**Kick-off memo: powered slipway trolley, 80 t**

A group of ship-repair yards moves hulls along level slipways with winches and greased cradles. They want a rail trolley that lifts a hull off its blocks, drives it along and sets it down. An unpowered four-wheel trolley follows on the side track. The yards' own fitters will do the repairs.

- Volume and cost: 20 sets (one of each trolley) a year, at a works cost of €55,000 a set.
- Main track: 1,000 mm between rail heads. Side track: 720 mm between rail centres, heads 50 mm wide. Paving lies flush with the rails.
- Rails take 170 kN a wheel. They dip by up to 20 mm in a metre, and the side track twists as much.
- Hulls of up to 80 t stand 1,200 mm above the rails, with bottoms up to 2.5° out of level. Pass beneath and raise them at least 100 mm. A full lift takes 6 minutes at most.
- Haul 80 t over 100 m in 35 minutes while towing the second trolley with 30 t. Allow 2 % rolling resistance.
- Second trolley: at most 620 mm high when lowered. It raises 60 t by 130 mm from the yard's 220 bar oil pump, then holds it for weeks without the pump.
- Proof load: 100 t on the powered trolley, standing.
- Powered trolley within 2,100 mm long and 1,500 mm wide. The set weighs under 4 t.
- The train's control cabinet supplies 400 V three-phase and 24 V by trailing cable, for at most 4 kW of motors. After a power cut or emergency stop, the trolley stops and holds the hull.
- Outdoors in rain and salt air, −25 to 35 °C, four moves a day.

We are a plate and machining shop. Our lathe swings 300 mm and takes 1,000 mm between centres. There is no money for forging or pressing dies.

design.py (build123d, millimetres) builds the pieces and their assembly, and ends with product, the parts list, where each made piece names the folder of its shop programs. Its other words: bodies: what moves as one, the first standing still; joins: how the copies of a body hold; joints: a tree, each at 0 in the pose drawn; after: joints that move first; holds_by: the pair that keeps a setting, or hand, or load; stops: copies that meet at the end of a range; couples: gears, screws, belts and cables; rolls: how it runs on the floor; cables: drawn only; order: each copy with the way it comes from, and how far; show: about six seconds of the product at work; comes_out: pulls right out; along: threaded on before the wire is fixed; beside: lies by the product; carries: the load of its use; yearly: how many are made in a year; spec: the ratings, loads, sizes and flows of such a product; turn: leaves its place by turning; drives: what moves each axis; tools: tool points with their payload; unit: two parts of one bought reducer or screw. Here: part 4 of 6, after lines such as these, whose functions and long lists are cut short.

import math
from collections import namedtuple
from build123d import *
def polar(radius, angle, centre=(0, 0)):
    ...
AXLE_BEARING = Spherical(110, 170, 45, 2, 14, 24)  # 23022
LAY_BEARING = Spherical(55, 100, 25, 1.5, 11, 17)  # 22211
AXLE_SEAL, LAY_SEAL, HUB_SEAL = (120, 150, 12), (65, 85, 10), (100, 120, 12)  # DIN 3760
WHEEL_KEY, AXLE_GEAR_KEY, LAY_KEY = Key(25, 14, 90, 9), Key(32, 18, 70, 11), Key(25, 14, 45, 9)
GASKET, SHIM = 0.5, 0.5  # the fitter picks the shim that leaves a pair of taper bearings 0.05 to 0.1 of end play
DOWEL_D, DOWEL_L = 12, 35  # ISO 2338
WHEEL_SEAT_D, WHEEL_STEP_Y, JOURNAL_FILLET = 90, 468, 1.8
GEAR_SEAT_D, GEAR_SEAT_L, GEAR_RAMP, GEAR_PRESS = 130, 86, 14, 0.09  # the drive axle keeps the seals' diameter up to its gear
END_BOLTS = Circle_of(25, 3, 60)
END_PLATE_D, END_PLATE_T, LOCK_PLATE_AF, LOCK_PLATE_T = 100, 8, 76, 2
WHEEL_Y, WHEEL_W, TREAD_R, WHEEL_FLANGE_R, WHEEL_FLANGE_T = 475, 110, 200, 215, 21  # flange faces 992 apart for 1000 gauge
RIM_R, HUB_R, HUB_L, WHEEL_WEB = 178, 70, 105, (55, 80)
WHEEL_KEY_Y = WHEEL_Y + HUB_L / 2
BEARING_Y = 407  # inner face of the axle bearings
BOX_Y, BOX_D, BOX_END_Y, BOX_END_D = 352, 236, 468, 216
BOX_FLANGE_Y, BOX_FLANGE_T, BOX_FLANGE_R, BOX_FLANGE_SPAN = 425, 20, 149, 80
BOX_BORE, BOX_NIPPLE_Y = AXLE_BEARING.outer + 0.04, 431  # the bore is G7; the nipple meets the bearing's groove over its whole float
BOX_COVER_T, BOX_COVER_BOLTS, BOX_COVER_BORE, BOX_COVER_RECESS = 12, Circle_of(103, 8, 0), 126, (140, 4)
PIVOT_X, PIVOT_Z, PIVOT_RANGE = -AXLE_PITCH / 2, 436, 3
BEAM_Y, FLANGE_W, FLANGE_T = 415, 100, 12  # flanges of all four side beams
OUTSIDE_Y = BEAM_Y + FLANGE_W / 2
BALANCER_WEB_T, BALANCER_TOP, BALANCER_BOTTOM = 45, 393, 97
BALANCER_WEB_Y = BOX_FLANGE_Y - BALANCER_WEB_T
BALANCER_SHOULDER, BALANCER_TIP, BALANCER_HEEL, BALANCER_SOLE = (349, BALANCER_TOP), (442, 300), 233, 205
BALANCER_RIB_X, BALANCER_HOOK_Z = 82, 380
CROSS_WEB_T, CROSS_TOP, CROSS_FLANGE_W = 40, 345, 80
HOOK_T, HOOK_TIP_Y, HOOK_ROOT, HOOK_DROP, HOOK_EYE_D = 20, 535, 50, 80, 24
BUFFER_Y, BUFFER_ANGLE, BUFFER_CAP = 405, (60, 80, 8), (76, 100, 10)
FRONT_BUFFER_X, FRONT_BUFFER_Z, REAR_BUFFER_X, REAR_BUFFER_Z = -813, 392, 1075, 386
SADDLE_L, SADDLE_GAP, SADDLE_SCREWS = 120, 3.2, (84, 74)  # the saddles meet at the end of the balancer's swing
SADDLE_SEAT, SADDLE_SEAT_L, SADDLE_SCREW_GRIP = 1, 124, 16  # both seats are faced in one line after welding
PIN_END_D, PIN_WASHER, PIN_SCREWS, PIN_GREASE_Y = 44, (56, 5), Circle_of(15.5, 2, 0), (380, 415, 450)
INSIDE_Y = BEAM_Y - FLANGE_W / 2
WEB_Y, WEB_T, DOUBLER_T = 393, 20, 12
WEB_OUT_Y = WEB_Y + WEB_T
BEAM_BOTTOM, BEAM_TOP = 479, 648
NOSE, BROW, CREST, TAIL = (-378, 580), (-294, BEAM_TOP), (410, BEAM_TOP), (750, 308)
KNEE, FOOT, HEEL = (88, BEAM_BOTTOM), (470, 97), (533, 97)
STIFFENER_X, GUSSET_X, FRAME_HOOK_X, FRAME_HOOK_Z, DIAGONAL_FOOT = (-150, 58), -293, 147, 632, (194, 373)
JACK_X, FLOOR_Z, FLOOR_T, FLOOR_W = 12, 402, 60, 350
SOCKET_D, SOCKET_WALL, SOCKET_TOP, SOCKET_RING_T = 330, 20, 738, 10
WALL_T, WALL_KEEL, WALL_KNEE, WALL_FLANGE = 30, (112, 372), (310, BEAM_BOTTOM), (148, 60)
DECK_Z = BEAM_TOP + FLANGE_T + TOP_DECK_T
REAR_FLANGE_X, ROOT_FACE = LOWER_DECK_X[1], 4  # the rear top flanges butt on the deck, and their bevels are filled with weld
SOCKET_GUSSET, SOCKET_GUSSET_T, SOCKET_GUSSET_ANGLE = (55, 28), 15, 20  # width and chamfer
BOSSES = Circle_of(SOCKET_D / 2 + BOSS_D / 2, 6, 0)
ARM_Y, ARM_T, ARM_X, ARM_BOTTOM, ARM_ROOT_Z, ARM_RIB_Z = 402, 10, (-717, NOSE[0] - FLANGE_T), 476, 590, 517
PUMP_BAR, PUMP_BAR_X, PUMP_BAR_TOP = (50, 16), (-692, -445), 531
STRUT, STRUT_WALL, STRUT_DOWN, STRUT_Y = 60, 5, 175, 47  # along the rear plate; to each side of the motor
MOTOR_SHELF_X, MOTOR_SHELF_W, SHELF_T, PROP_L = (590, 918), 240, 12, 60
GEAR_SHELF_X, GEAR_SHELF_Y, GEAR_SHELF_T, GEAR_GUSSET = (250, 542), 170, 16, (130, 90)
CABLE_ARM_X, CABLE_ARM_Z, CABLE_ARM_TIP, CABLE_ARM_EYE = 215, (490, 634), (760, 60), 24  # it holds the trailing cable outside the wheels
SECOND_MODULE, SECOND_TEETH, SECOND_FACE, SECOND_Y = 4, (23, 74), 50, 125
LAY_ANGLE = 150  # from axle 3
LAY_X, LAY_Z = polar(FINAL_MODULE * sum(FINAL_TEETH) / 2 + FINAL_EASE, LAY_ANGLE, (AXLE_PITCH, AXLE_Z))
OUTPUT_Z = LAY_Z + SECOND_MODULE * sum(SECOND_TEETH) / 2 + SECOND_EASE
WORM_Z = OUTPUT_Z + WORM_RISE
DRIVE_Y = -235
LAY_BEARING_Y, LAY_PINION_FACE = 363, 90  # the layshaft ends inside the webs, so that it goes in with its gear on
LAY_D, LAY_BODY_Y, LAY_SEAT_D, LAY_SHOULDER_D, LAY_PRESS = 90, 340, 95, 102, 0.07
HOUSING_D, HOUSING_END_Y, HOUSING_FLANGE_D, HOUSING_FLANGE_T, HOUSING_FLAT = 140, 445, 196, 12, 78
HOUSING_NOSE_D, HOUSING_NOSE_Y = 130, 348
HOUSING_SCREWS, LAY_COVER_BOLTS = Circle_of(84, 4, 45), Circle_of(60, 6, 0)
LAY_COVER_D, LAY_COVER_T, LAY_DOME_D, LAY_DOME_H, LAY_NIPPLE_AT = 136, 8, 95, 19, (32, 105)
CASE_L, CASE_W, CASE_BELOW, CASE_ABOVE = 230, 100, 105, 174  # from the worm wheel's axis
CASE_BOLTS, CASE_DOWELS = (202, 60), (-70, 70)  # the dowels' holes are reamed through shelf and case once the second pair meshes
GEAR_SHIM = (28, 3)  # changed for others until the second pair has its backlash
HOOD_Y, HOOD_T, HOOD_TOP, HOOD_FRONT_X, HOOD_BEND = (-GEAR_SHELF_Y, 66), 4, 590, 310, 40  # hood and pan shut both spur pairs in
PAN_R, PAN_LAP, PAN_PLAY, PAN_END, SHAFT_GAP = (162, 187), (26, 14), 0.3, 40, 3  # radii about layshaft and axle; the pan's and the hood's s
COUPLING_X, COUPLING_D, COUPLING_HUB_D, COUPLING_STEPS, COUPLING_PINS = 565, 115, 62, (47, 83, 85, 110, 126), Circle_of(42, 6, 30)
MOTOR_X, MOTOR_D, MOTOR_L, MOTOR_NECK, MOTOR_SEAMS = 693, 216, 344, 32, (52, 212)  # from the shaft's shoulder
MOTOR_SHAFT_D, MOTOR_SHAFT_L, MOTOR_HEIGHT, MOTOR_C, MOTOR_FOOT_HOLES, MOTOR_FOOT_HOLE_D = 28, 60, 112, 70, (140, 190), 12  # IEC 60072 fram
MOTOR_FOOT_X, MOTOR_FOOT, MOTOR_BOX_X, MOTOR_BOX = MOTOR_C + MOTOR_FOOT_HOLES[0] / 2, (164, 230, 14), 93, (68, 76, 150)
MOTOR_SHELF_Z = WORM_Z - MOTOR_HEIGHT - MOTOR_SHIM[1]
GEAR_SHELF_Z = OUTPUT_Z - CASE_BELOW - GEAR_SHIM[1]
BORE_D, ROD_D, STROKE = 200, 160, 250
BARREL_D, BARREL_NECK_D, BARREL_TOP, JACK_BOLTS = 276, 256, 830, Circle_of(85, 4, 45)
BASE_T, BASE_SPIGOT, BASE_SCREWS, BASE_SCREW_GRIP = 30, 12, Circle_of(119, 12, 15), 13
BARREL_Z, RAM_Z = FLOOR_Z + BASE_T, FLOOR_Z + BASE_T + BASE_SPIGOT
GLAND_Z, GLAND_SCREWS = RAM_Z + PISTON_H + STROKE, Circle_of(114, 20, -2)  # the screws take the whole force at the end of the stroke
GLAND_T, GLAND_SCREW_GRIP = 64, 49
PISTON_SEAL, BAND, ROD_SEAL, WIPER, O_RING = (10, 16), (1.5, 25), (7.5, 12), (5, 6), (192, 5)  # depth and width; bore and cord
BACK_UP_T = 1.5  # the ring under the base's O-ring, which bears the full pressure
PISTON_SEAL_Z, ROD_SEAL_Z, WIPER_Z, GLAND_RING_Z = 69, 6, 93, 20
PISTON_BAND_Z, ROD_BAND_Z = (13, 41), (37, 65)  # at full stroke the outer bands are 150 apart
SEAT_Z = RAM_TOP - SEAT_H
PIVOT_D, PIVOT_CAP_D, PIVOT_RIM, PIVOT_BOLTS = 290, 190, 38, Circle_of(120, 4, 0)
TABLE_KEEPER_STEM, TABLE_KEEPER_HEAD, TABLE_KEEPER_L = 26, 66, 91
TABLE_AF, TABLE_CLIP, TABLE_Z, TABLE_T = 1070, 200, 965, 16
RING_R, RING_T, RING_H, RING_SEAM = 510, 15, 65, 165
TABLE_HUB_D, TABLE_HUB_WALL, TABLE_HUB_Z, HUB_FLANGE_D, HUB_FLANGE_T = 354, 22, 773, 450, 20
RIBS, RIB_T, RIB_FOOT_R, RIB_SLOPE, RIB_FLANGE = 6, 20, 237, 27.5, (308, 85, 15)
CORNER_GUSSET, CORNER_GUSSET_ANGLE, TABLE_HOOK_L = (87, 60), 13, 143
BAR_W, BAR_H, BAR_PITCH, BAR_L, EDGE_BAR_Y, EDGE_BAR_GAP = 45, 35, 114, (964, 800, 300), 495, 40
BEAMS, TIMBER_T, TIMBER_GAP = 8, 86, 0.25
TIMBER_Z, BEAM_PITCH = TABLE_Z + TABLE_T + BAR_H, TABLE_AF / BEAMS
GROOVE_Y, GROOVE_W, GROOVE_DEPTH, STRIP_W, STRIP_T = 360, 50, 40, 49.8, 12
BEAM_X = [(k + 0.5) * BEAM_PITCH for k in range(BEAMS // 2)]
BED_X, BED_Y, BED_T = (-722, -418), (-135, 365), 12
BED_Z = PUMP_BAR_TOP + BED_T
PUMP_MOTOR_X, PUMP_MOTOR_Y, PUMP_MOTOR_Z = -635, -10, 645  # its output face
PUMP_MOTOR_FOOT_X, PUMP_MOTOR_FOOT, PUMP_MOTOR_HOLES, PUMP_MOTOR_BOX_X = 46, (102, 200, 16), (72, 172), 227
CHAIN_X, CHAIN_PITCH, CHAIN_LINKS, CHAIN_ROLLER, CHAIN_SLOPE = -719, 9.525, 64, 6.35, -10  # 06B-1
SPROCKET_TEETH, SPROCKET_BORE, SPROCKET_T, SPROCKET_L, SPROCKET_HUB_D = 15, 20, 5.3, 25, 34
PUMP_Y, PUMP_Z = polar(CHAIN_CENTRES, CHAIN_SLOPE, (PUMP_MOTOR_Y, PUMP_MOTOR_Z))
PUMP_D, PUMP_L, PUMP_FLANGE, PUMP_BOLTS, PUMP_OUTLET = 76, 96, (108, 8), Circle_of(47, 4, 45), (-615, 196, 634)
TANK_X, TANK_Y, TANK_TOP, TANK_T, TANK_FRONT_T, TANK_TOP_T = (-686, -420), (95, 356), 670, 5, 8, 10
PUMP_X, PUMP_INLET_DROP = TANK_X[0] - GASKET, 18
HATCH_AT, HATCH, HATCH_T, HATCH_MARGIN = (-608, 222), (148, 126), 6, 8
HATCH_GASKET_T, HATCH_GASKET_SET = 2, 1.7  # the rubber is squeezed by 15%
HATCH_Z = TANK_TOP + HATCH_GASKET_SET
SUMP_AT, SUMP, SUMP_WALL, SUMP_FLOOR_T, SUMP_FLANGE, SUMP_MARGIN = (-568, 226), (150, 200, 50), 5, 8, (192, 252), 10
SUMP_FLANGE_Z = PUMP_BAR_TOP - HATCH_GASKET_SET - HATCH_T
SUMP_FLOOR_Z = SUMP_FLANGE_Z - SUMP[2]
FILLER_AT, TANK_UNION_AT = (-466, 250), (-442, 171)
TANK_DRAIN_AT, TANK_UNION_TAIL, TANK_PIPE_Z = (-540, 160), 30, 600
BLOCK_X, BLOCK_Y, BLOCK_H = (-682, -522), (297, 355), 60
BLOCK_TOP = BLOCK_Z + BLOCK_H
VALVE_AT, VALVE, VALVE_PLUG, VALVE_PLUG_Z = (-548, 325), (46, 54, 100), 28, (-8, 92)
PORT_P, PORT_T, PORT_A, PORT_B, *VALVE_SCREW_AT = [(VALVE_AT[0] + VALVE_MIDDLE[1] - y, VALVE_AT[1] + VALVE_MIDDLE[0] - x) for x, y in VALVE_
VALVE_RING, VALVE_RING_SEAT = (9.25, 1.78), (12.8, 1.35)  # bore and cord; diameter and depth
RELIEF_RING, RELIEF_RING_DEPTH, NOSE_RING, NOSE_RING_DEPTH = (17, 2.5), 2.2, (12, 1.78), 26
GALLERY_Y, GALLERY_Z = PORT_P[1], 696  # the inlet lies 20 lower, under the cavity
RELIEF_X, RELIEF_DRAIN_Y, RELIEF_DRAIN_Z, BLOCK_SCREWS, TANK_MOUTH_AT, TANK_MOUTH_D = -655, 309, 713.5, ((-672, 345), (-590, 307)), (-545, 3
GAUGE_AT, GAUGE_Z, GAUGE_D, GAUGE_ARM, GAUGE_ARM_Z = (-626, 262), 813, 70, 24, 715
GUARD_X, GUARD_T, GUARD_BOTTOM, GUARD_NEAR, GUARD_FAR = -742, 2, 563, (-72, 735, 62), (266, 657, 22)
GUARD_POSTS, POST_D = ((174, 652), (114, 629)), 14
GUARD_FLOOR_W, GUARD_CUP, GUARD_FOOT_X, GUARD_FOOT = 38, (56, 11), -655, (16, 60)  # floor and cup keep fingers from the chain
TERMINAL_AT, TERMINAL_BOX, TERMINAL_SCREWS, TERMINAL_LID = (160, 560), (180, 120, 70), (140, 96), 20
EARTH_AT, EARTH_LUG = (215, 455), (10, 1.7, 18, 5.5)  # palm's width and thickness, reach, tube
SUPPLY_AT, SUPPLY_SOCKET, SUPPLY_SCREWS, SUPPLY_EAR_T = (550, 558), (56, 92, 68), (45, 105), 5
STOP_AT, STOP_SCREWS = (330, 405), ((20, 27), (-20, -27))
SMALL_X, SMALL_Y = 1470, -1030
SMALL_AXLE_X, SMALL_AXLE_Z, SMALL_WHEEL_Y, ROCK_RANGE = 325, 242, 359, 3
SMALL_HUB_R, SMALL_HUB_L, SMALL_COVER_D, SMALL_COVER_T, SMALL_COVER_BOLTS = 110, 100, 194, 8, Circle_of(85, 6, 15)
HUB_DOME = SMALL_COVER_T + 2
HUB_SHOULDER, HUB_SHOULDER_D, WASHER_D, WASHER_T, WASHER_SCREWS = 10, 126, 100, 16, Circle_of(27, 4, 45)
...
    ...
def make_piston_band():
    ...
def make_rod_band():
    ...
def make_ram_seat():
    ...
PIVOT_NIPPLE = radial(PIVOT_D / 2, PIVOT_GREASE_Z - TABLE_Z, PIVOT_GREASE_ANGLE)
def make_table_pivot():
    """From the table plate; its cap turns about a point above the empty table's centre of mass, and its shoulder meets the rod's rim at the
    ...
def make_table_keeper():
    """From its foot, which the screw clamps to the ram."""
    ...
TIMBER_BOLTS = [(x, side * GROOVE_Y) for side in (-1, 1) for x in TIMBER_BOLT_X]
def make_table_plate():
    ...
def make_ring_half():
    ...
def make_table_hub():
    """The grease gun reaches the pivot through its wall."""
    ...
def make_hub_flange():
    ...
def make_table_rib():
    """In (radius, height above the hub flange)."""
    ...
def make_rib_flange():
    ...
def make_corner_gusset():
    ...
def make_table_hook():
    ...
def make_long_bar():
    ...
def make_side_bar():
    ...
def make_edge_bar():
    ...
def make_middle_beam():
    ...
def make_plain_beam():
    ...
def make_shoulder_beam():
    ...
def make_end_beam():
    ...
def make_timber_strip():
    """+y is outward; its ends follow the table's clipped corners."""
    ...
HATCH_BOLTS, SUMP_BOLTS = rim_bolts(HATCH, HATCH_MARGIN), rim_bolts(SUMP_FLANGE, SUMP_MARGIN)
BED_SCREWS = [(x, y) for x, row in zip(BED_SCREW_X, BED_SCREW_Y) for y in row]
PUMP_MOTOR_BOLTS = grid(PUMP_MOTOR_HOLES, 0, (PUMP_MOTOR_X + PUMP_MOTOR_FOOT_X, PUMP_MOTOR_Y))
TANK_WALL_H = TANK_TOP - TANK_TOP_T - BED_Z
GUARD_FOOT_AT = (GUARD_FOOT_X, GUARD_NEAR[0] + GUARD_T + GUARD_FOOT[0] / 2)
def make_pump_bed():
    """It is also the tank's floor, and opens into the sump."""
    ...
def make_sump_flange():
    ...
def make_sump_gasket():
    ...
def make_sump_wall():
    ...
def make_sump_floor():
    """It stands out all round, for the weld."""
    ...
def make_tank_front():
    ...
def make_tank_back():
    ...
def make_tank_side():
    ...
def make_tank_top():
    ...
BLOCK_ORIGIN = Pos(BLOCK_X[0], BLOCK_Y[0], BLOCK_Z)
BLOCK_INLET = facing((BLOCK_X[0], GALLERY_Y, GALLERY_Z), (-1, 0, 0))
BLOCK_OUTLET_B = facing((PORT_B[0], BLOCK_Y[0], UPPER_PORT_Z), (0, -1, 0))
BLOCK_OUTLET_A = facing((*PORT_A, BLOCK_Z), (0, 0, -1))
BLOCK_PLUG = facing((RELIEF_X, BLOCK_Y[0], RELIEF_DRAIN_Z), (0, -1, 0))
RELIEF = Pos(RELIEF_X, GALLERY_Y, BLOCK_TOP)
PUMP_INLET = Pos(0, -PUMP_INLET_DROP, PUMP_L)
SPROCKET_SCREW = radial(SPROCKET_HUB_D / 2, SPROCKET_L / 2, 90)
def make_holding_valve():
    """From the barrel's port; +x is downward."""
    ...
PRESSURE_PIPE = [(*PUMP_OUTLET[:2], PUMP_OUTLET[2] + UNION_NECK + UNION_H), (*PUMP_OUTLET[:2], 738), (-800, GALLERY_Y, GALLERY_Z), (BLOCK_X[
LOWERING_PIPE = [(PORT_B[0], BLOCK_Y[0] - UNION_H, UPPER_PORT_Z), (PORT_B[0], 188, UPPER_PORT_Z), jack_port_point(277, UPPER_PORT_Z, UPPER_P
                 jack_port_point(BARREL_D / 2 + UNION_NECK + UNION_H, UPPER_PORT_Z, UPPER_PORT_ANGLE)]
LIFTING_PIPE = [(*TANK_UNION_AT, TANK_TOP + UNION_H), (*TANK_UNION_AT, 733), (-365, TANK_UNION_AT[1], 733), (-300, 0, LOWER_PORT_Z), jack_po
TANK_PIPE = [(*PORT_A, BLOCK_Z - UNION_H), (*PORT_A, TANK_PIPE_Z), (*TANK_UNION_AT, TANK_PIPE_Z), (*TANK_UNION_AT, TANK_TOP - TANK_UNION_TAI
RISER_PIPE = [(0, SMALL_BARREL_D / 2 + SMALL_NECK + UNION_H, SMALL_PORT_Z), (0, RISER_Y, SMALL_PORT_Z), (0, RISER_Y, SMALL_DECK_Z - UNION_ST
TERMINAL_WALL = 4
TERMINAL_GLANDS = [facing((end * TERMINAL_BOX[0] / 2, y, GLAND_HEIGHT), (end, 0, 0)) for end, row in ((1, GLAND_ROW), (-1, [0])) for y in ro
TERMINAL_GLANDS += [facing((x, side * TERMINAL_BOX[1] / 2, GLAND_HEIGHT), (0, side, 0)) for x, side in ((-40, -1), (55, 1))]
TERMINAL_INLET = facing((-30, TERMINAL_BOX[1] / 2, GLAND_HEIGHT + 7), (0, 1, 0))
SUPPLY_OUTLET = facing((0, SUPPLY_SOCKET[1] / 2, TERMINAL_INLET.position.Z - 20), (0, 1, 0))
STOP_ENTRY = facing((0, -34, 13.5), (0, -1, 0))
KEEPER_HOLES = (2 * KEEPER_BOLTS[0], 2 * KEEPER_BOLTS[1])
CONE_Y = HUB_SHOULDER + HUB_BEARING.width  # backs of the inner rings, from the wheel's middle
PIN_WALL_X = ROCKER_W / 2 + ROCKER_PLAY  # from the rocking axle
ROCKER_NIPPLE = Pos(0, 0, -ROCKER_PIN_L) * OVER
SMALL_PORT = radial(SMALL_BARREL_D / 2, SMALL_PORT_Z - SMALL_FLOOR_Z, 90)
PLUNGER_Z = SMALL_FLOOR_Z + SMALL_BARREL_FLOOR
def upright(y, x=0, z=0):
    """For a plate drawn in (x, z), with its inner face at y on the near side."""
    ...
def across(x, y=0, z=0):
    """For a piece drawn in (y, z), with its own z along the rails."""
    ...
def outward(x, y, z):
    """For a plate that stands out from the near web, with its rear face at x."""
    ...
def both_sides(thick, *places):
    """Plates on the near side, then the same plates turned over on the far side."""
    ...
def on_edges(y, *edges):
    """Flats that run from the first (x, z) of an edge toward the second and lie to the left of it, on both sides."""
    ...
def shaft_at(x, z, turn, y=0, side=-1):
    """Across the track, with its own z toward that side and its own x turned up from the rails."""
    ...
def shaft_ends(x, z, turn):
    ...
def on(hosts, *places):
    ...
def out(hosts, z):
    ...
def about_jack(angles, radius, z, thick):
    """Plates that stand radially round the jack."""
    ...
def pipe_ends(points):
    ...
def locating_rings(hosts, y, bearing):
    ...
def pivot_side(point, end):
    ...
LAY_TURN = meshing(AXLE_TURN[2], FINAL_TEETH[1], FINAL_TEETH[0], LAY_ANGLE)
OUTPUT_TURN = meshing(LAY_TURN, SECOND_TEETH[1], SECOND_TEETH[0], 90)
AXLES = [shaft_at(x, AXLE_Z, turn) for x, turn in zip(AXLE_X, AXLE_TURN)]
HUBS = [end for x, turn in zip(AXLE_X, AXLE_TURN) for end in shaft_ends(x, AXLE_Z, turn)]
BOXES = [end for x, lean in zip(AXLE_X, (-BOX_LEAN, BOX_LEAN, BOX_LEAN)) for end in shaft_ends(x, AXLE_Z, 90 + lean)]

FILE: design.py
SADDLES = [Pos(PIVOT_X, side * INSIDE_Y, 0) * Rot(0, 0, 90 - 90 * side) for side in (-1, 1)]
UPPER_SADDLES = on(SADDLES, Pos(0, 0, PIVOT_Z + UPPER_SADDLE_AXIS) * Rot(0, 180, 0))
PIVOTS = [shaft_at(PIVOT_X, PIVOT_Z, 90 + 90 * side, side * INSIDE_Y, side) for side in (-1, 1)]
BUFFERS = [facing((x, side * BUFFER_Y, z), (0, 0, -1), (-side, 0, 0)) for x, z in ((FRONT_BUFFER_ROOT, FRONT_BUFFER_Z), (REAR_BUFFER_ROOT, REAR_BUFFER_Z)) for side in (-1, 1)]
WALL_X = (JACK_X - SOCKET_D / 2 - WALL_T, JACK_X + SOCKET_D / 2)
WALL_SLOPE = math.degrees(math.atan2(WALL_KNEE[1] - WALL_KEEL[1], WALL_KNEE[0] - WALL_KEEL[0]))
JACK = Pos(JACK_X, 0, 0)
BOSS_TOPS = [JACK * Rot(0, 0, 360 * k / BOSSES.count) * Pos(BOSSES.radius, 0, SOCKET_TOP) for k in range(BOSSES.count)]
LAYSHAFT = shaft_at(LAY_X, LAY_Z, LAY_TURN)
HOUSINGS = shaft_ends(LAY_X, LAY_Z, LAY_ANGLE + 180)
CASE = shaft_at(LAY_X, OUTPUT_Z, 0, DRIVE_Y)
OUTPUT = shaft_at(LAY_X, OUTPUT_Z, OUTPUT_TURN, DRIVE_Y, 1)
WORM = facing((LAY_X, DRIVE_Y, WORM_Z), (1, 0, 0), (0, 0, 1))
HOOD = upright(HOOD_T - HOOD_Y[1])
HOOD_LID_TOP = HOOD * HOOD_LID_AT * Pos(0, 0, HOOD_T)
PAN = HOOD * Pos(0, 0, PAN_PLAY + HOOD_T)
MOTOR = across(MOTOR_X, DRIVE_Y, WORM_Z)
BARREL = Pos(JACK_X, 0, BARREL_Z) * Rot(0, 0, 180)
RIB_ANGLES = [360 * k / RIBS for k in range(RIBS)]
RIB_FLANGE_START = polar((RIB_FOOT_R - HUB_FLANGE_D / 2 - 0.2) / math.cos(math.radians(RIB_SLOPE)), 180 + RIB_SLOPE, (RIB_FOOT_R, TABLE_HUB_Z))
STRIP_Z = TIMBER_Z + TIMBER_T - GROOVE_DEPTH
CHAIN = across(CHAIN_X, PUMP_MOTOR_Y, PUMP_MOTOR_Z) * Rot(0, 0, CHAIN_SLOPE)
SPROCKET_TURN = (Rot(0, 0, 90 + CHAIN_SLOPE), Rot(0, 0, 90 + CHAIN_SLOPE - 180 / SPROCKET_TEETH))
SPROCKETS = [across(CHAIN_X, PUMP_MOTOR_Y, PUMP_MOTOR_Z) * SPROCKET_TURN[0], across(CHAIN_X, PUMP_Y, PUMP_Z) * SPROCKET_TURN[1]]
PUMP_MOTOR, PUMP = across(PUMP_MOTOR_X, PUMP_MOTOR_Y, PUMP_MOTOR_Z), across(PUMP_X, PUMP_Y, PUMP_Z)
GAUGE_ARM_AT = facing((GAUGE_AT[0], BLOCK_Y[0], GAUGE_ARM_Z), (0, 0, 1), (0, -1, 0))
TERMINAL = across(WALL_X[1] + WALL_T, *TERMINAL_AT)
EARTH = across(WALL_X[1] + WALL_T, *EARTH_AT) * Rot(0, 0, 180)
SUPPLY = across(CABLE_ARM_X + FLANGE_T, *SUPPLY_AT)
STOP = Pos(*STOP_AT, BEAM_TOP + FLANGE_T)
SMALL = Pos(SMALL_X, SMALL_Y, 0)
SMALL_HUBS = [SMALL * shaft_at(end * SMALL_AXLE_X, SMALL_AXLE_Z, 0, side * SMALL_WHEEL_Y, side) for end in (-1, 1) for side in (-1, 1)]
SMALL_COVERS = on(SMALL_HUBS, Pos(0, 0, SMALL_HUB_L / 2), OVER * Pos(0, 0, SMALL_HUB_L / 2) * Rot(0, 0, -2 * SMALL_COVER_BOLTS.start))
ROCKER = SMALL * across(-SMALL_AXLE_X, 0, SMALL_AXLE_Z)
PIN_FACE = ROCKER * Rot(0, 180, 0) * Pos(0, 0, PIN_WALL_X + SIDE_T)
SMALL_BARREL = SMALL * Pos(0, 0, SMALL_FLOOR_Z)

AT = {
    # wheelsets
    "Axle": AXLES[:2],
    "Drive axle": AXLES[2:],
    "Axle bearing inner ring": out(HUBS, BEARING_Y),
    "Outer collar": out(HUBS, BEARING_Y + AXLE_BEARING.width),
    "Wheel key": on(HUBS, key_seat(WHEEL_KEY, WHEEL_SEAT_D, WHEEL_KEY_Y)),
    "Wheel": out(HUBS, WHEEL_Y),
    "End plate": out(HUBS, WHEEL_Y + HUB_L),
    "Lock plate": out(HUBS, WHEEL_Y + HUB_L + END_PLATE_T),
    "Axle end bolt": on(HUBS, *around(END_BOLTS, WHEEL_Y + HUB_L + END_PLATE_T + LOCK_PLATE_T)),
    "Axle box": out(BOXES, BOX_Y),
    "Axle bearing outer ring": out(BOXES, BEARING_Y),
    "Axle locating ring": locating_rings(BOXES[::2], BEARING_Y, AXLE_BEARING),
    "Box seal": out(BOXES, BOX_END_Y - AXLE_SEAL[2]),  # its lip points away from the bearing: spent grease lifts it, water shuts it
    "Box cover": out(BOXES, BOX_Y - BOX_COVER_T),
    "Cover seal": out(BOXES, COVER_SEAL_Y),
    "Box cover bolt": on(BOXES, *turned_over(around(BOX_COVER_BOLTS, BOX_Y - BOX_COVER_T))),
    "Balancer box bolt": on(BOXES[:4], *turned_over(box_bolt_places(BALANCER_WEB_Y))),
    "Box bolt": on(BOXES[4:], *turned_over(box_bolt_places(WEB_Y))),
    "Grease nipple": on(BOXES, radial(BOX_D / 2 + 1, BOX_NIPPLE_Y, 180)),
    # balancer
    "Balancer web": both_sides(BALANCER_WEB_T, upright(BALANCER_WEB_Y, PIVOT_X)),
    "Balancer top flange": on_edges(BEAM_Y, (pivot_side(BALANCER_SHOULDER, -1), pivot_side(BALANCER_SHOULDER, 1))),
    "Balancer bottom flange": on_edges(BEAM_Y, ((PIVOT_X + BALANCER_SOLE, BALANCER_BOTTOM), (PIVOT_X, BALANCER_BOTTOM))),
    "Balancer slope flange": on_edges(BEAM_Y, (pivot_side(BALANCER_TIP, -1), pivot_side(BALANCER_SHOULDER, -1)), (pivot_side(BALANCER_SHOULDER, 1), pivot_side(BALANCER_TIP, 1))),
    "Balancer rib": on_edges((OUTSIDE_Y + BOX_FLANGE_Y) / 2, *[((x, BALANCER_BOTTOM), (x, BALANCER_TOP)) for x in (PIVOT_X + FLANGE_T / 2 + end * BALANCER_RIB_X for end in (-1, 1))]),
    "Balancer hook": both_sides(HOOK_T, outward(PIVOT_X + HOOK_T / 2, BOX_FLANGE_Y, BALANCER_HOOK_Z)),
    "Cross web": [across(PIVOT_X - CROSS_WEB_T / 2, -BALANCER_WEB_Y, (CROSS_TOP + BALANCER_BOTTOM) / 2)],
    "Cross top flange": [Pos(PIVOT_X, -BALANCER_WEB_Y, CROSS_TOP) * Rot(0, 0, 90)],
    "Cross bottom flange": [Pos(PIVOT_X, FLANGE_W / 2 - BEAM_Y, BALANCER_BOTTOM - FLANGE_T) * Rot(0, 0, 90)],
    "Near front buffer": BUFFERS[:1],
    "Far front buffer": BUFFERS[1:2],
    "Near rear buffer": BUFFERS[2:3],
    "Far rear buffer": BUFFERS[3:],
    "Buffer cap": [across(x, side * (BUFFER_Y + BUFFER_ANGLE[0] / 2), z - BUFFER_ANGLE[1] / 2) for x, z in ((FRONT_BUFFER_X - BUFFER_CAP[2], FRONT_BUFFER_Z), (REAR_BUFFER_X, REAR_BUFFER_Z)) for side in (-1, 1)],
    "Lower saddle": out(SADDLES, BALANCER_TOP + FLANGE_T),
    "Pivot pin": PIVOTS,
    "Pivot nipple": on(PIVOTS, PIN_END),
    "Pin washer": out(on(PIVOTS, PIN_END), SHIM),
    "Pivot pin screw": on(on(PIVOTS, PIN_END), *around(PIN_SCREWS, SHIM + PIN_WASHER[1])),
    "Upper saddle": UPPER_SADDLES,
    "Saddle screw": on(UPPER_SADDLES, *grid(SADDLE_SCREWS, SADDLE_SCREW_GRIP, (0, FLANGE_W / 2))),
    # main frame
    "Main web": both_sides(WEB_T, upright(WEB_Y)),
    "Doubler": both_sides(DOUBLER_T, upright(WEB_OUT_Y)),
    "Bottom flange": [Pos(PIVOT_X, -BEAM_Y, BEAM_BOTTOM) * OVER],
    "Far bottom flange": [Pos(PIVOT_X, BEAM_Y, BEAM_BOTTOM) * OVER],
    "Nose plate": on_edges(BEAM_Y, ((NOSE[0], BEAM_BOTTOM), NOSE)),
    "Shoulder plate": on_edges(BEAM_Y, (NOSE, BROW)),
    "Front top flange": on_edges(BEAM_Y, (BROW, CREST)),
    "Rear top flange": [Pos(REAR_FLANGE_X, -BEAM_Y, BEAM_TOP)],
    "Stop flange": [Pos(REAR_FLANGE_X, BEAM_Y, BEAM_TOP)],
    "Upper slope flange": on_edges(BEAM_Y, (CREST, TAIL)),
    "Lower slope flange": on_edges(BEAM_Y, (FOOT, SLOPE_START)),
    "Diagonal rib": on_edges((OUTSIDE_Y + WEB_OUT_Y) / 2, (DIAGONAL_FOOT, DIAGONAL_HEAD)),
    "Beam rib": on_edges((OUTSIDE_Y + WEB_OUT_Y) / 2, *[((x, BEAM_BOTTOM), (x, BEAM_TOP)) for x in STIFFENER_X]),
    "Pivot gusset": both_sides(FLANGE_T, outward(GUSSET_X, WEB_OUT_Y, BEAM_BOTTOM)),
    "Frame hook": both_sides(HOOK_T, outward(FRAME_HOOK_X + HOOK_T / 2, WEB_OUT_Y, FRAME_HOOK_Z)),
    "Front wall": [across(WALL_X[0])],
    "Rear wall": [across(WALL_X[1])],
    "Wall flange": [Pos(x + WALL_T / 2, side * WALL_KNEE[0], WALL_KNEE[1]) * Rot(0, 0, -90 * side) * Rot(0, WALL_SLOPE, 0) * OVER for x in WALL_X for side in (-1, 1)],
    "Jack floor": out([JACK], FLOOR_Z - FLOOR_T),
    "Socket": [Pos(JACK_X, 0, FLOOR_Z) * Rot(0, 0, 180)],
    "Socket ring": out([JACK], SOCKET_TOP - SOCKET_RING_T),
    "Lower deck": out([JACK], BEAM_TOP),
    "Top deck": out([JACK], BEAM_TOP + FLANGE_T),
    "Socket gusset": about_jack([a + turn * SOCKET_GUSSET_ANGLE for a in RIB_ANGLES for turn in (-1, 1)], SOCKET_D / 2, DECK_Z, SOCKET_GUSSET_T),
    "Socket boss": BOSS_TOPS,
    "Pump arm": both_sides(ARM_T, upright(ARM_Y, ARM_X[0], ARM_BOTTOM)),
    "Arm rib": both_sides(ARM_T, Pos(ARM_X[1], -ARM_Y - ARM_T, ARM_RIB_Z + ARM_T) * OVER),
    "Front pump bar": [Pos(PUMP_BAR_X[0], 0, PUMP_BAR_TOP)],
    "Rear pump bar": [Pos(PUMP_BAR_X[1], 0, PUMP_BAR_TOP)],
    "Rear plate": [facing((REAR_PLATE_START[0], 0, REAR_PLATE_START[1]), (1, 0, 1), (1, 0, -1))],
    "Strut": [facing((STRUT_FOOT[0], DRIVE_Y + side * STRUT_Y, STRUT_FOOT[1]), (1, 0, 1), (1, 0, -1)) for side in (-1, 1)],
    "Shelf prop": [upright(-DRIVE_Y - FLANGE_T / 2, *REAR_PLATE_EDGE)],
    "Motor shelf": [Pos(MOTOR_SHELF_X[0], DRIVE_Y, MOTOR_SHELF_Z - SHELF_T)],
    "Gear shelf": [Pos(LAY_X, DRIVE_Y, GEAR_SHELF_Z - GEAR_SHELF_T)],
    "Shelf gusset": [across(x, -WEB_Y, GEAR_SHELF_Z) for x in (GEAR_SHELF_X[0], GEAR_SHELF_X[1] - FLANGE_T)],
    "Cable arm": [across(CABLE_ARM_X)],
    # travel drive
    "Axle gear": AXLES[2:],
    "Axle gear key": on(AXLES[2:], key_seat(AXLE_GEAR_KEY, GEAR_SEAT_D, 0)),
    "Layshaft": [LAYSHAFT],
    "Lay gear": out([LAYSHAFT], SECOND_Y),
    "Lay gear key": [LAYSHAFT * key_seat(LAY_KEY, LAY_SEAT_D, SECOND_Y)],
    "Lay housing": out(HOUSINGS, WEB_Y),
    "Lay seal": turned_over(out(HOUSINGS, HOUSING_NOSE_Y + LAY_SEAL[2])),  # its lip points away from the bearing, and lets air and spent grease out
    "Lay locating ring": locating_rings(HOUSINGS[:1], LAY_BEARING_Y, LAY_BEARING),
    "Lay bearing outer ring": out(HOUSINGS, LAY_BEARING_Y),
    "Lay bearing inner ring": out(HOUSINGS, LAY_BEARING_Y),
    "Lay housing screw": on(HOUSINGS, *around(HOUSING_SCREWS, BOX_FLANGE_Y + HOUSING_FLANGE_T)),
    "Lay cover": out(HOUSINGS, HOUSING_END_Y),
    "Lay cover bolt": on(HOUSINGS, *around(LAY_COVER_BOLTS, HOUSING_END_Y + LAY_COVER_T)),
    "Lay nipple": on(out(HOUSINGS, HOUSING_END_Y), LAY_NIPPLE),
    "Near hood side": out([HOOD], HOOD_W),
    "Far hood side": out([HOOD], -HOOD_T),
    "Hood band": [HOOD],
    "Hood lid": out([HOOD_LID_TOP], -HOOD_T),
    "Hood lid bolt": on([HOOD_LID_TOP], *HOOD_LID_HOLES),
    "Hood nipple": [HOOD_LID_TOP, HOOD * HOOD_NIPPLE],
    "Pan side": out([PAN], PAN_W) + out([PAN], -HOOD_T),
    "Pan band": [PAN],
    "Pan bolt": [facing((x, y, z), (0, side, 0)) for y, side in zip(HOOD_Y, (-1, 1)) for x, z in PAN_SCREWS],
    "Gear shim": [Pos(LAY_X + end * CASE_BOLTS[0] / 2, DRIVE_Y, GEAR_SHELF_Z) * Rot(0, 0, 90) for end in (-1, 1)],
    "Gear case": [CASE],
    "Gear case bolt": out(on([CASE], *CASE_SOLE_THREADS), GEAR_SHIM[1] + GEAR_SHELF_T),
    "Gear case dowel": [CASE * CASE_SOLE * Pos(x, 0, GEAR_SHIM[1] + GEAR_SHELF_T - DOWEL_L) for x in CASE_DOWELS],
    "Output shaft": [OUTPUT],
    "Pinion": out([OUTPUT], -PINION_Z),
    "Worm": [WORM],
    "Coupling hub": out([WORM], COUPLING_X - LAY_X),
    "Coupling flange": out([WORM], COUPLING_X - LAY_X),
    "Gear guard": [Pos(LAY_X, DRIVE_Y, OUTPUT_Z + CASE_ABOVE - FLANGE_T)],
    "Gear guard bolt": [Pos(LAY_X + x, DRIVE_Y + y, OUTPUT_Z + CASE_ABOVE - FLANGE_T) * OVER for x, y in GUARD_BOLTS],
    "Motor shim": [Pos(MOTOR_X + MOTOR_FOOT_X, DRIVE_Y + side * MOTOR_FOOT_HOLES[1] / 2, MOTOR_SHELF_Z) for side in (-1, 1)],
    "Travel motor": [MOTOR],
    "Travel motor foot": [MOTOR],
    "Travel motor box": [MOTOR],
    "Travel motor rotor": out([WORM], MOTOR_X - LAY_X),
    "Travel motor bolt": on([Pos(0, DRIVE_Y, MOTOR_SHELF_Z - SHELF_T)], *turned_over(MOTOR_BOLTS)),
    "Travel motor nut": on([Pos(0, DRIVE_Y, WORM_Z - MOTOR_HEIGHT + MOTOR_FOOT[2])], *MOTOR_BOLTS),
    # jack
    "Jack base": out([BARREL], -BASE_T),
    "Jack base screw": on([BARREL], *turned_over(around(BASE_SCREWS, -BASE_SCREW_GRIP))),
    "Jack bolt": on([JACK], *turned_over(around(JACK_BOLTS, FLOOR_Z - FLOOR_T))),
    "Jack barrel": [BARREL],
    "Jack plug": on([BARREL], *BARREL_PLUGS),
    "Jack gland": out([BARREL], GLAND_Z - BARREL_Z),
    "Gland screw": on([BARREL], *around(GLAND_SCREWS, BARREL_TOP + GLAND_SCREW_GRIP - BARREL_Z)),
    "Jack O-ring": [JACK * Pos(0, 0, z + O_RING_GROOVE[1] / 2) for z in (FLOOR_Z + BASE_RING_Z + BACK_UP_T, GLAND_Z + GLAND_RING_Z)],
    "Back-up ring": out([JACK], FLOOR_Z + BASE_RING_Z),
    "Rod band": [JACK * Pos(0, 0, GLAND_Z + z) for z in ROD_BAND_Z],
    "Rod seal": out([JACK], GLAND_Z + ROD_SEAL_Z),
    "Wiper": turned_over(out([JACK], GLAND_Z + WIPER_Z + WIPER[1])),
    "Ram": out([JACK], RAM_Z),
    "Piston seal": out([JACK], RAM_Z + PISTON_SEAL_Z) + out([SMALL], PLUNGER_Z + PLUNGER_SEAL_Z),
    "Piston band": [JACK * Pos(0, 0, RAM_Z + z) for z in PISTON_BAND_Z] + [SMALL * Pos(0, 0, PLUNGER_Z + z) for z in PLUNGER_BAND_Z],
    "Ram seat": out([JACK], SEAT_Z),
    "Table keeper": out([JACK], SEAT_Z),
    "Table keeper screw": out([JACK], SEAT_Z + TABLE_KEEPER_L),
    "Holding valve": [BARREL * LOWER_PORT],
    # table
    "Table plate": out([JACK], TABLE_Z),
    "Table pivot": out([JACK], TABLE_Z),
    "Table pivot bolt": on([JACK], *around(PIVOT_BOLTS, TABLE_Z + TABLE_T)),
    "Table nipple": on(out([JACK], TABLE_Z), PIVOT_NIPPLE),
    "Table hub": out([JACK], TABLE_HUB_Z),
    "Hub flange": out([JACK], TABLE_HUB_Z - HUB_FLANGE_T),
    "Ring half": [JACK * Pos(0, 0, TABLE_Z - RING_H) * Rot(0, 0, RING_SEAM + turn) for turn in (0, 180)],
    "Table rib": about_jack(RIB_ANGLES, 0, TABLE_HUB_Z, RIB_T),
    "Rib flange": [JACK * Rot(0, 0, angle) * Pos(RIB_FLANGE_START[0], 0, RIB_FLANGE_START[1]) * Rot(0, -RIB_SLOPE, 0) * OVER for angle in RIB_ANGLES],
    "Corner gusset": about_jack([RING_SEAM + 60 + 90 * k + turn * CORNER_GUSSET_ANGLE for k in range(4) for turn in (-1, 1)], RING_R + RING_T, TABLE_Z, FLANGE_T),
    "Table hook": about_jack([RING_SEAM + 60 + 90 * k for k in range(4)], RING_R + RING_T, TABLE_Z, HOOK_T),
    "Long bar": [JACK * Pos(-BAR_L[0] / 2, (k - 2.5) * BAR_PITCH, TABLE_Z + TABLE_T) for k in range(6)],
    "Side bar": [JACK * Pos(-BAR_L[1] / 2, side * 3.5 * BAR_PITCH, TABLE_Z + TABLE_T) for side in (-1, 1)],
    "Edge bar": [JACK * Pos(x, side * EDGE_BAR_Y, TABLE_Z + TABLE_T) for side in (-1, 1) for x in (-EDGE_BAR_GAP / 2 - BAR_L[2], EDGE_BAR_GAP / 2)],
    **{name: [JACK * Rot(0, 0, turn) * Pos(x, 0, TIMBER_Z) for turn in (180, 0)] for name, x in zip(("Middle beam", "Plain beam", "Shoulder beam", "End beam"), BEAM_X)},
    "Timber strip": [JACK * Rot(0, 0, turn) * Pos(0, GROOVE_Y, STRIP_Z) for turn in (180, 0)],
    "Timber screw": [JACK * Pos(*at, STRIP_Z + STRIP_T) for at in TIMBER_BOLTS],
    "Timber nut": [JACK * Pos(*at, TABLE_Z) * OVER for at in TIMBER_BOLTS],
    # pump unit
    "Pump bed": [Pos(BED_X[0], BED_Y[0], PUMP_BAR_TOP)],
    "Pump bed screw": [Pos(*at, BED_Z) for at in BED_SCREWS],
    "Tank front": [across(TANK_X[0], TANK_Y[0], BED_Z)],
    "Tank back": [across(TANK_X[1] - TANK_T, TANK_Y[0], BED_Z + TANK_WALL_H / 2)],
    "Tank side": [upright(-y, TANK_X[0] + TANK_FRONT_T, BED_Z + TANK_WALL_H / 2) for y in (TANK_Y[0] + TANK_T, TANK_Y[1])],
    "Tank top": [Pos(TANK_X[0], TANK_Y[0], TANK_TOP - TANK_TOP_T)],
    "Sump gasket": [Pos(*SUMP_AT, PUMP_BAR_TOP - HATCH_GASKET_T)],
    "Sump flange": [Pos(*SUMP_AT, SUMP_FLANGE_Z)],
    "Sump wall": [Pos(*SUMP_AT, SUMP_FLOOR_Z)],
    "Sump floor": [Pos(*SUMP_AT, SUMP_FLOOR_Z - SUMP_FLOOR_T)],
    "Sump bolt": [Pos(SUMP_AT[0] + x, SUMP_AT[1] + y, SUMP_FLANGE_Z) * OVER for x, y in SUMP_BOLTS],
    "Oil plug": [Pos(*TANK_DRAIN_AT, SUMP_FLOOR_Z - SUMP_FLOOR_T - 2) * OVER],
    "Hatch gasket": [Pos(*HATCH_AT, TANK_TOP)],
    "Tank hatch": [Pos(*HATCH_AT, HATCH_Z)],
    "Hatch bolt": [Pos(HATCH_AT[0] + x, HATCH_AT[1] + y, HATCH_Z + HATCH_T) for x, y in HATCH_BOLTS],
    "Filler": [Pos(*FILLER_AT, TANK_TOP)],
    "Pump gasket": [PUMP],
    "Pump": [PUMP],
    "Suction pipe": [PUMP * PUMP_INLET],
    "Pump shaft": [PUMP * SPROCKET_TURN[1]],
    "Pump bolt": on([PUMP], *turned_over(around(PUMP_BOLTS, -PUMP_FLANGE[1]))),
    "Pump motor": [PUMP_MOTOR],
    "Pump motor shaft": [PUMP_MOTOR * SPROCKET_TURN[0]],
    "Pump motor bolt": on([Pos(0, 0, PUMP_BAR_TOP)], *turned_over(PUMP_MOTOR_BOLTS)),
    "Pump motor nut": on([Pos(0, 0, BED_Z + PUMP_MOTOR_FOOT[2])], *PUMP_MOTOR_BOLTS),
    "Sprocket": SPROCKETS,
    "Sprocket screw": on(SPROCKETS, SPROCKET_SCREW * Pos(0, 0, 8 - (SPROCKET_HUB_D - SPROCKET_BORE) / 2)),
    "Chain": [CHAIN],
    "Guard face": [across(GUARD_X, GUARD_NEAR[0], GUARD_BOTTOM)],
    "Guard band": [across(GUARD_X + GUARD_T, GUARD_NEAR[0], GUARD_BOTTOM)],
    "Guard floor": [Pos(GUARD_X + GUARD_T + GUARD_FLOOR_W / 2, GUARD_NEAR[0] + GUARD_T, GUARD_BOTTOM) * Rot(0, 0, 90)],
    "Guard cup": [facing((GUARD_X + GUARD_T, PUMP_Y, PUMP_Z), (-1, 0, 0))],
    "Guard foot": [Pos(*GUARD_FOOT_AT, BED_Z) * OVER],
    "Guard foot bolt": [Pos(*GUARD_FOOT_AT, PUMP_BAR_TOP) * OVER],
    "Guard post": [facing((GUARD_X + GUARD_T, *at), (-1, 0, 0)) for at in GUARD_POSTS],
    "Guard screw": [facing((GUARD_X, *at), (-1, 0, 0)) for at in GUARD_POSTS],
    "Block gasket": out([BLOCK_ORIGIN], -GASKET),
    "Valve block": [BLOCK_ORIGIN],
    "Valve block screw": [Pos(*at, BLOCK_TOP) for at in BLOCK_SCREWS],
    "Gauge arm": [GAUGE_ARM_AT],
    "Gauge gusset": [outward(GAUGE_AT[0] + HATCH_T / 2, -BLOCK_Y[0], GAUGE_ARM_Z - GAUGE_ARM / 2)],
    "Pressure gauge": [Pos(*GAUGE_AT, GAUGE_ARM_Z + GAUGE_ARM / 2)],
    "Block plug": [BLOCK_PLUG],
    "Relief valve": [RELIEF],
    "Relief neck ring": out([RELIEF], -RELIEF_RING_DEPTH),
    "Relief nose ring": out([RELIEF], -NOSE_RING_DEPTH),

    "Test point": [Pos(GAUGE_AT[0], GALLERY_Y, BLOCK_TOP)],
    "Valve ring": [Pos(*port, BLOCK_TOP + VALVE_RING_SEAT[1] / 2) for port in (PORT_P, PORT_T, PORT_A, PORT_B)],
    "Lift valve": [Pos(*VALVE_AT, BLOCK_TOP)],
    "Lift valve screw": [Pos(*at, BLOCK_TOP + VALVE[2]) for at in VALVE_SCREW_AT],
    "Union": [BLOCK_INLET, BLOCK_OUTLET_B, BLOCK_OUTLET_A],
    "Tank union": [Pos(*TANK_UNION_AT, TANK_TOP)],
    "Long union": [Pos(*PUMP_OUTLET), BARREL * UPPER_PORT],
    "Pressure pipe": [Pos(*PRESSURE_PIPE[0])],
    "Lowering pipe": [Pos(*LOWERING_PIPE[0])],
    "Lifting pipe": [Pos(*LIFTING_PIPE[0])],
    "Tank pipe": [Pos(*TANK_PIPE[0])],
    "Union nut": [end for points in (PRESSURE_PIPE, LOWERING_PIPE, LIFTING_PIPE, TANK_PIPE) for end in pipe_ends(points)] + on([SMALL], *pipe_ends(RISER_PIPE)),
    # wiring
    "Terminal box": [TERMINAL],
    "Terminal box lid": out([TERMINAL], TERMINAL_BOX[2]),
    "Terminal box screw": on([TERMINAL], *grid(TERMINAL_SCREWS, TERMINAL_WALL)),
    "Cable gland": on([TERMINAL], *TERMINAL_GLANDS) + [STOP * STOP_ENTRY] + [facing((x, *at), (-1, 0, 0)) for x in WALL_X for at in CABLE_WAYS],
    "Supply socket": [SUPPLY],
    "Supply socket screw": on([SUPPLY], *grid(SUPPLY_SCREWS, SUPPLY_EAR_T)),
    "Supply gland": [TERMINAL * TERMINAL_INLET, SUPPLY * SUPPLY_OUTLET],
    "Earth lug": [EARTH],
    "Earth bolt": out([EARTH], EARTH_LUG[1]),
    "Emergency stop base": [STOP],
    "Emergency stop lid": [STOP],
    "Emergency stop button": [STOP],
    "Emergency stop screw": [STOP * Pos(*at, 2.5) for at in STOP_SCREWS],
    # small trolley
    "Small deck": out([SMALL], SMALL_DECK_Z),
    "Jack pad": out([SMALL], SMALL_DECK_Z + SMALL_DECK_T),
    "Jack tab": [SMALL * Rot(0, 0, -45) * facing((SMALL_BARREL_D / 2 + 6, TAB[2] / 2, SMALL_DECK_Z + SMALL_DECK_T + PAD_T + TAB[1] / 2), (0, -1, 0), (1, 0, 0))],
    "Side plate": on([SMALL], *both_sides(SIDE_T, upright(SIDE_Y))),
    "Lug bush": on([SMALL], *out(shaft_ends(*LUG_AT, 0), SIDE_Y + (SIDE_T - LUG_BUSH[2]) / 2)),
    "Pin wall": out([PIN_FACE], -SIDE_T) + out([ROCKER], PIN_WALL_X),
    "Jack wall": [SMALL * facing((x, 0, SMALL_DECK_Z), (1, 0, 0), (0, 0, -1)) for x in (-SIDE_Y - SIDE_T, SIDE_Y)],
    "Small floor": out([SMALL_BARREL], -SMALL_FLOOR_T),
    "Fixed axle": [SMALL * shaft_at(SMALL_AXLE_X, SMALL_AXLE_Z, 0)],
    "Rocker beam": [ROCKER],
    "Rocker bush": out([ROCKER], -ROCKER_W / 2),
    "Stub axle": on([SMALL], *out(shaft_ends(-SMALL_AXLE_X, SMALL_AXLE_Z, 0), STUB_Y)),
    "Rocker pin": [PIN_FACE],
    "Rocker nipple": [PIN_FACE * ROCKER_NIPPLE],
    "Keeper": on([PIN_FACE], Rot(0, 0, 0), Rot(0, 0, 180)),
    "Keeper bolt": on([PIN_FACE], *grid(KEEPER_HOLES, KEEPER[2])),
    "Small wheel": SMALL_HUBS,
    "Hub bearing outer ring": on(SMALL_HUBS, Pos(0, 0, HUB_SHOULDER), OVER * Pos(0, 0, HUB_SHOULDER)),
    "Hub bearing inner ring": on(SMALL_HUBS, Pos(0, 0, HUB_SHOULDER), OVER * Pos(0, 0, HUB_SHOULDER)),
    "Outer hub cover": SMALL_COVERS[::2],
    "Hub plug": out(SMALL_COVERS[::2], HUB_DOME),
    "Inner hub cover": SMALL_COVERS[1::2],
    "Hub seal": turned_over(out(SMALL_COVERS[1::2], SMALL_COVER_T)),
    "Hub cover bolt": on(SMALL_COVERS, *around(SMALL_COVER_BOLTS, SMALL_COVER_T)),
    "Stub shim": out(SMALL_HUBS, CONE_Y - SHIM),
    "Stub washer": out(SMALL_HUBS, CONE_Y),
    "Stub washer screw": on(SMALL_HUBS, *around(WASHER_SCREWS, CONE_Y + WASHER_T)),
    "Small barrel": [SMALL_BARREL],
    "Small barrel bolt": on([SMALL_BARREL], *turned_over(around(SMALL_BOLTS, -SMALL_FLOOR_T))),
    "Plunger": out([SMALL], PLUNGER_Z),
    "Plunger scraper": turned_over(out([SMALL], PLUNGER_Z + PLUNGER_SCRAPER_Z + WIPER[1])),
    "Lock nut": out([SMALL], SMALL_BARREL_TOP),
    "Barrel union": [SMALL_BARREL * SMALL_PORT],
    "Riser pipe": [SMALL * Pos(*RISER_PIPE[0])],
    "Shut-off valve": [SMALL * Pos(0, RISER_Y, SMALL_DECK_Z + SMALL_DECK_T)],
}


def placed(piece, name):
    return [place * piece for place in AT[name]]


if __name__ == "__main__":
    assembly = Compound(children=[
        *placed(make_axle(), "Axle"),  # Axle
        *placed(make_drive_axle(), "Drive axle"),  # Drive axle
        *placed(make_spherical_inner_ring(AXLE_BEARING), "Axle bearing inner ring"),  # Axle bearing inner ring
        *placed(make_outer_collar(), "Outer collar"),  # Outer collar
        *placed(make_key(WHEEL_KEY), "Wheel key"),  # Wheel key
        *placed(make_wheel(), "Wheel"),  # Wheel
        *placed(make_end_plate(), "End plate"),  # End plate
        *placed(make_lock_plate(), "Lock plate"),  # Lock plate
        *placed(make_hex_bolt(12, 30), "Axle end bolt"),  # Axle end bolt
        *placed(make_axle_box(), "Axle box"),  # Axle box
        *placed(make_grooved_outer_ring(AXLE_BEARING), "Axle bearing outer ring"),  # Axle bearing outer ring
        *placed(make_axle_locating_ring(), "Axle locating ring"),  # Axle locating ring
        *placed(make_shaft_seal(AXLE_SEAL), "Box seal"),  # Box seal
        *placed(make_box_cover(), "Box cover"),  # Box cover
        *placed(make_shaft_seal(AXLE_SEAL), "Cover seal"),  # Cover seal
        *placed(make_hex_bolt(10, 30), "Box cover bolt"),  # Box cover bolt
        *placed(make_hex_bolt(16, 65), "Balancer box bolt"),  # Balancer box bolt
        *placed(make_hex_bolt(16, 50), "Box bolt"),  # Box bolt
        *placed(make_grease_nipple(), "Grease nipple"),  # Grease nipple
        *placed(make_balancer_web(), "Balancer web"),  # Balancer web
        *placed(make_balancer_top_flange(), "Balancer top flange"),  # Balancer top flange
        *placed(make_balancer_bottom_flange(), "Balancer bottom flange"),  # Balancer bottom flange
        *placed(make_balancer_slope_flange(), "Balancer slope flange"),  # Balancer slope flange
        *placed(make_balancer_rib(), "Balancer rib"),  # Balancer rib
        *placed(make_balancer_hook(), "Balancer hook"),  # Balancer hook
        *placed(make_cross_web(), "Cross web"),  # Cross web
        *placed(make_cross_top_flange(), "Cross top flange"),  # Cross top flange
        *placed(make_cross_bottom_flange(), "Cross bottom flange"),  # Cross bottom flange
        *placed(make_near_front_buffer(), "Near front buffer"),  # Near front buffer
        *placed(make_far_front_buffer(), "Far front buffer"),  # Far front buffer
        *placed(make_near_rear_buffer(), "Near rear buffer"),  # Near rear buffer
        *placed(make_far_rear_buffer(), "Far rear buffer"),  # Far rear buffer
        *placed(make_buffer_cap(), "Buffer cap"),  # Buffer cap
        *placed(make_lower_saddle(), "Lower saddle"),  # Lower saddle
        *placed(make_pivot_pin(), "Pivot pin"),  # Pivot pin
        *placed(make_grease_nipple(), "Pivot nipple"),  # Pivot nipple
        *placed(make_pin_washer(), "Pin washer"),  # Pin washer
        *placed(make_hex_bolt(6, 16), "Pivot pin screw"),  # Pivot pin screw
        *placed(make_upper_saddle(), "Upper saddle"),  # Upper saddle
        *placed(make_cap_screw(12, 25), "Saddle screw"),  # Saddle screw
        *placed(make_main_web(), "Main web"),  # Main web
        *placed(make_doubler(), "Doubler"),  # Doubler
        *placed(make_bottom_flange(), "Bottom flange"),  # Bottom flange
        *placed(make_far_bottom_flange(), "Far bottom flange"),  # Far bottom flange
        *placed(make_nose_plate(), "Nose plate"),  # Nose plate
        *placed(make_shoulder_plate(), "Shoulder plate"),  # Shoulder plate
        *placed(make_front_top_flange(), "Front top flange"),  # Front top flange
        *placed(make_rear_top_flange(), "Rear top flange"),  # Rear top flange
        *placed(make_stop_flange(), "Stop flange"),  # Stop flange
        *placed(make_upper_slope_flange(), "Upper slope flange"),  # Upper slope flange
        *placed(make_lower_slope_flange(), "Lower slope flange"),  # Lower slope flange
        *placed(make_diagonal_rib(), "Diagonal rib"),  # Diagonal rib
        *placed(make_beam_rib(), "Beam rib"),  # Beam rib
        *placed(make_pivot_gusset(), "Pivot gusset"),  # Pivot gusset
        *placed(make_frame_hook(), "Frame hook"),  # Frame hook
        *placed(make_front_wall(), "Front wall"),  # Front wall
        *placed(make_rear_wall(), "Rear wall"),  # Rear wall
        *placed(make_wall_flange(), "Wall flange"),  # Wall flange
        *placed(make_jack_floor(), "Jack floor"),  # Jack floor
        *placed(make_socket(), "Socket"),  # Socket
        *placed(make_socket_ring(), "Socket ring"),  # Socket ring
        *placed(make_lower_deck(), "Lower deck"),  # Lower deck
        *placed(make_top_deck(), "Top deck"),  # Top deck
        *placed(make_socket_gusset(), "Socket gusset"),  # Socket gusset
        *placed(make_socket_boss(), "Socket boss"),  # Socket boss
        *placed(make_pump_arm(), "Pump arm"),  # Pump arm
        *placed(make_arm_rib(), "Arm rib"),  # Arm rib
        *placed(make_front_pump_bar(), "Front pump bar"),  # Front pump bar
        *placed(make_rear_pump_bar(), "Rear pump bar"),  # Rear pump bar
        *placed(make_rear_plate(), "Rear plate"),  # Rear plate
        *placed(make_strut(), "Strut"),  # Strut
        *placed(make_shelf_prop(), "Shelf prop"),  # Shelf prop
        *placed(make_motor_shelf(), "Motor shelf"),  # Motor shelf
        *placed(make_gear_shelf(), "Gear shelf"),  # Gear shelf
        *placed(make_shelf_gusset(), "Shelf gusset"),  # Shelf gusset
        *placed(make_cable_arm(), "Cable arm"),  # Cable arm
        *placed(make_axle_gear(), "Axle gear"),  # Axle gear
        *placed(make_key(AXLE_GEAR_KEY), "Axle gear key"),  # Axle gear key
        *placed(make_layshaft(), "Layshaft"),  # Layshaft
        *placed(make_lay_gear(), "Lay gear"),  # Lay gear
        *placed(make_key(LAY_KEY), "Lay gear key"),  # Lay gear key
        *placed(make_lay_housing(), "Lay housing"),  # Lay housing
        *placed(make_shaft_seal(LAY_SEAL), "Lay seal"),  # Lay seal
        *placed(make_lay_locating_ring(), "Lay locating ring"),  # Lay locating ring
        *placed(make_spherical_outer_ring(LAY_BEARING), "Lay bearing outer ring"),  # Lay bearing outer ring
        *placed(make_spherical_inner_ring(LAY_BEARING), "Lay bearing inner ring"),  # Lay bearing inner ring
        *placed(make_sunk_screw(10, 25), "Lay housing screw"),  # Lay housing screw
        *placed(make_lay_cover(), "Lay cover"),  # Lay cover
        *placed(make_hex_bolt(8, 20), "Lay cover bolt"),  # Lay cover bolt
        *placed(make_grease_nipple(), "Lay nipple"),  # Lay nipple
        *placed(make_near_hood_side(), "Near hood side"),  # Near hood side
        *placed(make_far_hood_side(), "Far hood side"),  # Far hood side
        *placed(make_hood_band(), "Hood band"),  # Hood band
        *placed(make_hood_lid(), "Hood lid"),  # Hood lid
        *placed(make_hex_bolt(6, 10), "Hood lid bolt"),  # Hood lid bolt
        *placed(make_grease_nipple(), "Hood nipple"),  # Hood nipple
        *placed(make_pan_side(), "Pan side"),  # Pan side
        *placed(make_pan_band(), "Pan band"),  # Pan band
        *placed(make_hex_bolt(6, 10), "Pan bolt"),  # Pan bolt
        *placed(make_gear_shim(), "Gear shim"),  # Gear shim
        *placed(make_gear_case(), "Gear case"),  # Gear case
        *placed(make_hex_bolt(12, 40), "Gear case bolt"),  # Gear case bolt
        *placed(make_dowel(), "Gear case dowel"),  # Gear case dowel
        *placed(make_output_shaft(), "Output shaft"),  # Output shaft
        *placed(make_pinion(), "Pinion"),  # Pinion
        *placed(make_worm(), "Worm"),  # Worm
        *placed(make_coupling_hub(), "Coupling hub"),  # Coupling hub
        *placed(make_coupling_flange(), "Coupling flange"),  # Coupling flange
        *placed(make_gear_guard(), "Gear guard"),  # Gear guard
        *placed(make_hex_bolt(10, 25), "Gear guard bolt"),  # Gear guard bolt
        *placed(make_motor_shim(), "Motor shim"),  # Motor shim
        *placed(make_travel_motor(), "Travel motor"),  # Travel motor
        *placed(make_travel_motor_foot(), "Travel motor foot"),  # Travel motor foot
        *placed(make_travel_motor_box(), "Travel motor box"),  # Travel motor box
        *placed(make_travel_motor_rotor(), "Travel motor rotor"),  # Travel motor rotor
        *placed(make_hex_bolt(10, 40), "Travel motor bolt"),  # Travel motor bolt
        *placed(make_nut(10, 8.4), "Travel motor nut"),  # Travel motor nut
        *placed(make_jack_base(), "Jack base"),  # Jack base
        *placed(make_cap_screw(16, 35), "Jack base screw"),  # Jack base screw
        *placed(make_hex_bolt(16, 80), "Jack bolt"),  # Jack bolt
        *placed(make_jack_barrel(), "Jack barrel"),  # Jack barrel
        *placed(make_set_screw(10, 8, 5), "Jack plug"),  # Jack plug
        *placed(make_jack_gland(), "Jack gland"),  # Jack gland
        *placed(make_cap_screw(12, 70), "Gland screw"),  # Gland screw
        *placed(make_o_ring(O_RING), "Jack O-ring"),  # Jack O-ring
        *placed(make_back_up_ring(), "Back-up ring"),  # Back-up ring
        *placed(make_rod_band(), "Rod band"),  # Rod band
        *placed(make_cup_seal(ROD_D, *ROD_SEAL), "Rod seal"),  # Rod seal
        *placed(make_cup_seal(ROD_D, *WIPER), "Wiper"),  # Wiper
        *placed(make_ram(), "Ram"),  # Ram
        *placed(make_piston_seal(), "Piston seal"),  # Piston seal
        *placed(make_piston_band(), "Piston band"),  # Piston band
        *placed(make_ram_seat(), "Ram seat"),  # Ram seat
        *placed(make_table_keeper(), "Table keeper"),  # Table keeper
        *placed(make_cap_screw(16, 120), "Table keeper screw"),  # Table keeper screw
        *placed(make_holding_valve(), "Holding valve"),  # Holding valve
        *placed(make_table_plate(), "Table plate"),  # Table plate
        *placed(make_table_pivot(), "Table pivot"),  # Table pivot
        *placed(make_hex_bolt(12, 35), "Table pivot bolt"),  # Table pivot bolt
        *placed(make_grease_nipple(), "Table nipple"),  # Table nipple
        *placed(make_table_hub(), "Table hub"),  # Table hub
        *placed(make_hub_flange(), "Hub flange"),  # Hub flange
        *placed(make_ring_half(), "Ring half"),  # Ring half
        *placed(make_table_rib(), "Table rib"),  # Table rib
        *placed(make_rib_flange(), "Rib flange"),  # Rib flange
        *placed(make_corner_gusset(), "Corner gusset"),  # Corner gusset
        *placed(make_table_hook(), "Table hook"),  # Table hook
        *placed(make_long_bar(), "Long bar"),  # Long bar
        *placed(make_side_bar(), "Side bar"),  # Side bar
        *placed(make_edge_bar(), "Edge bar"),  # Edge bar
        *placed(make_middle_beam(), "Middle beam"),  # Middle beam
        *placed(make_plain_beam(), "Plain beam"),  # Plain beam
        *placed(make_shoulder_beam(), "Shoulder beam"),  # Shoulder beam
        *placed(make_end_beam(), "End beam"),  # End beam
        *placed(make_timber_strip(), "Timber strip"),  # Timber strip
        *placed(make_sunk_screw(12, 130), "Timber screw"),  # Timber screw
        *placed(make_timber_nut(), "Timber nut"),  # Timber nut
        *placed(make_pump_bed(), "Pump bed"),  # Pump bed
        *placed(make_sunk_screw(8, 25), "Pump bed screw"),  # Pump bed screw
        *placed(make_tank_front(), "Tank front"),  # Tank front
        *placed(make_tank_back(), "Tank back"),  # Tank back
        *placed(make_tank_side(), "Tank side"),  # Tank side
        *placed(make_tank_top(), "Tank top"),  # Tank top
        *placed(make_sump_gasket(), "Sump gasket"),  # Sump gasket
        *placed(make_sump_flange(), "Sump flange"),  # Sump flange
        *placed(make_sump_wall(), "Sump wall"),  # Sump wall
        *placed(make_sump_floor(), "Sump floor"),  # Sump floor
        *placed(make_hex_bolt(6, 16), "Sump bolt"),  # Sump bolt
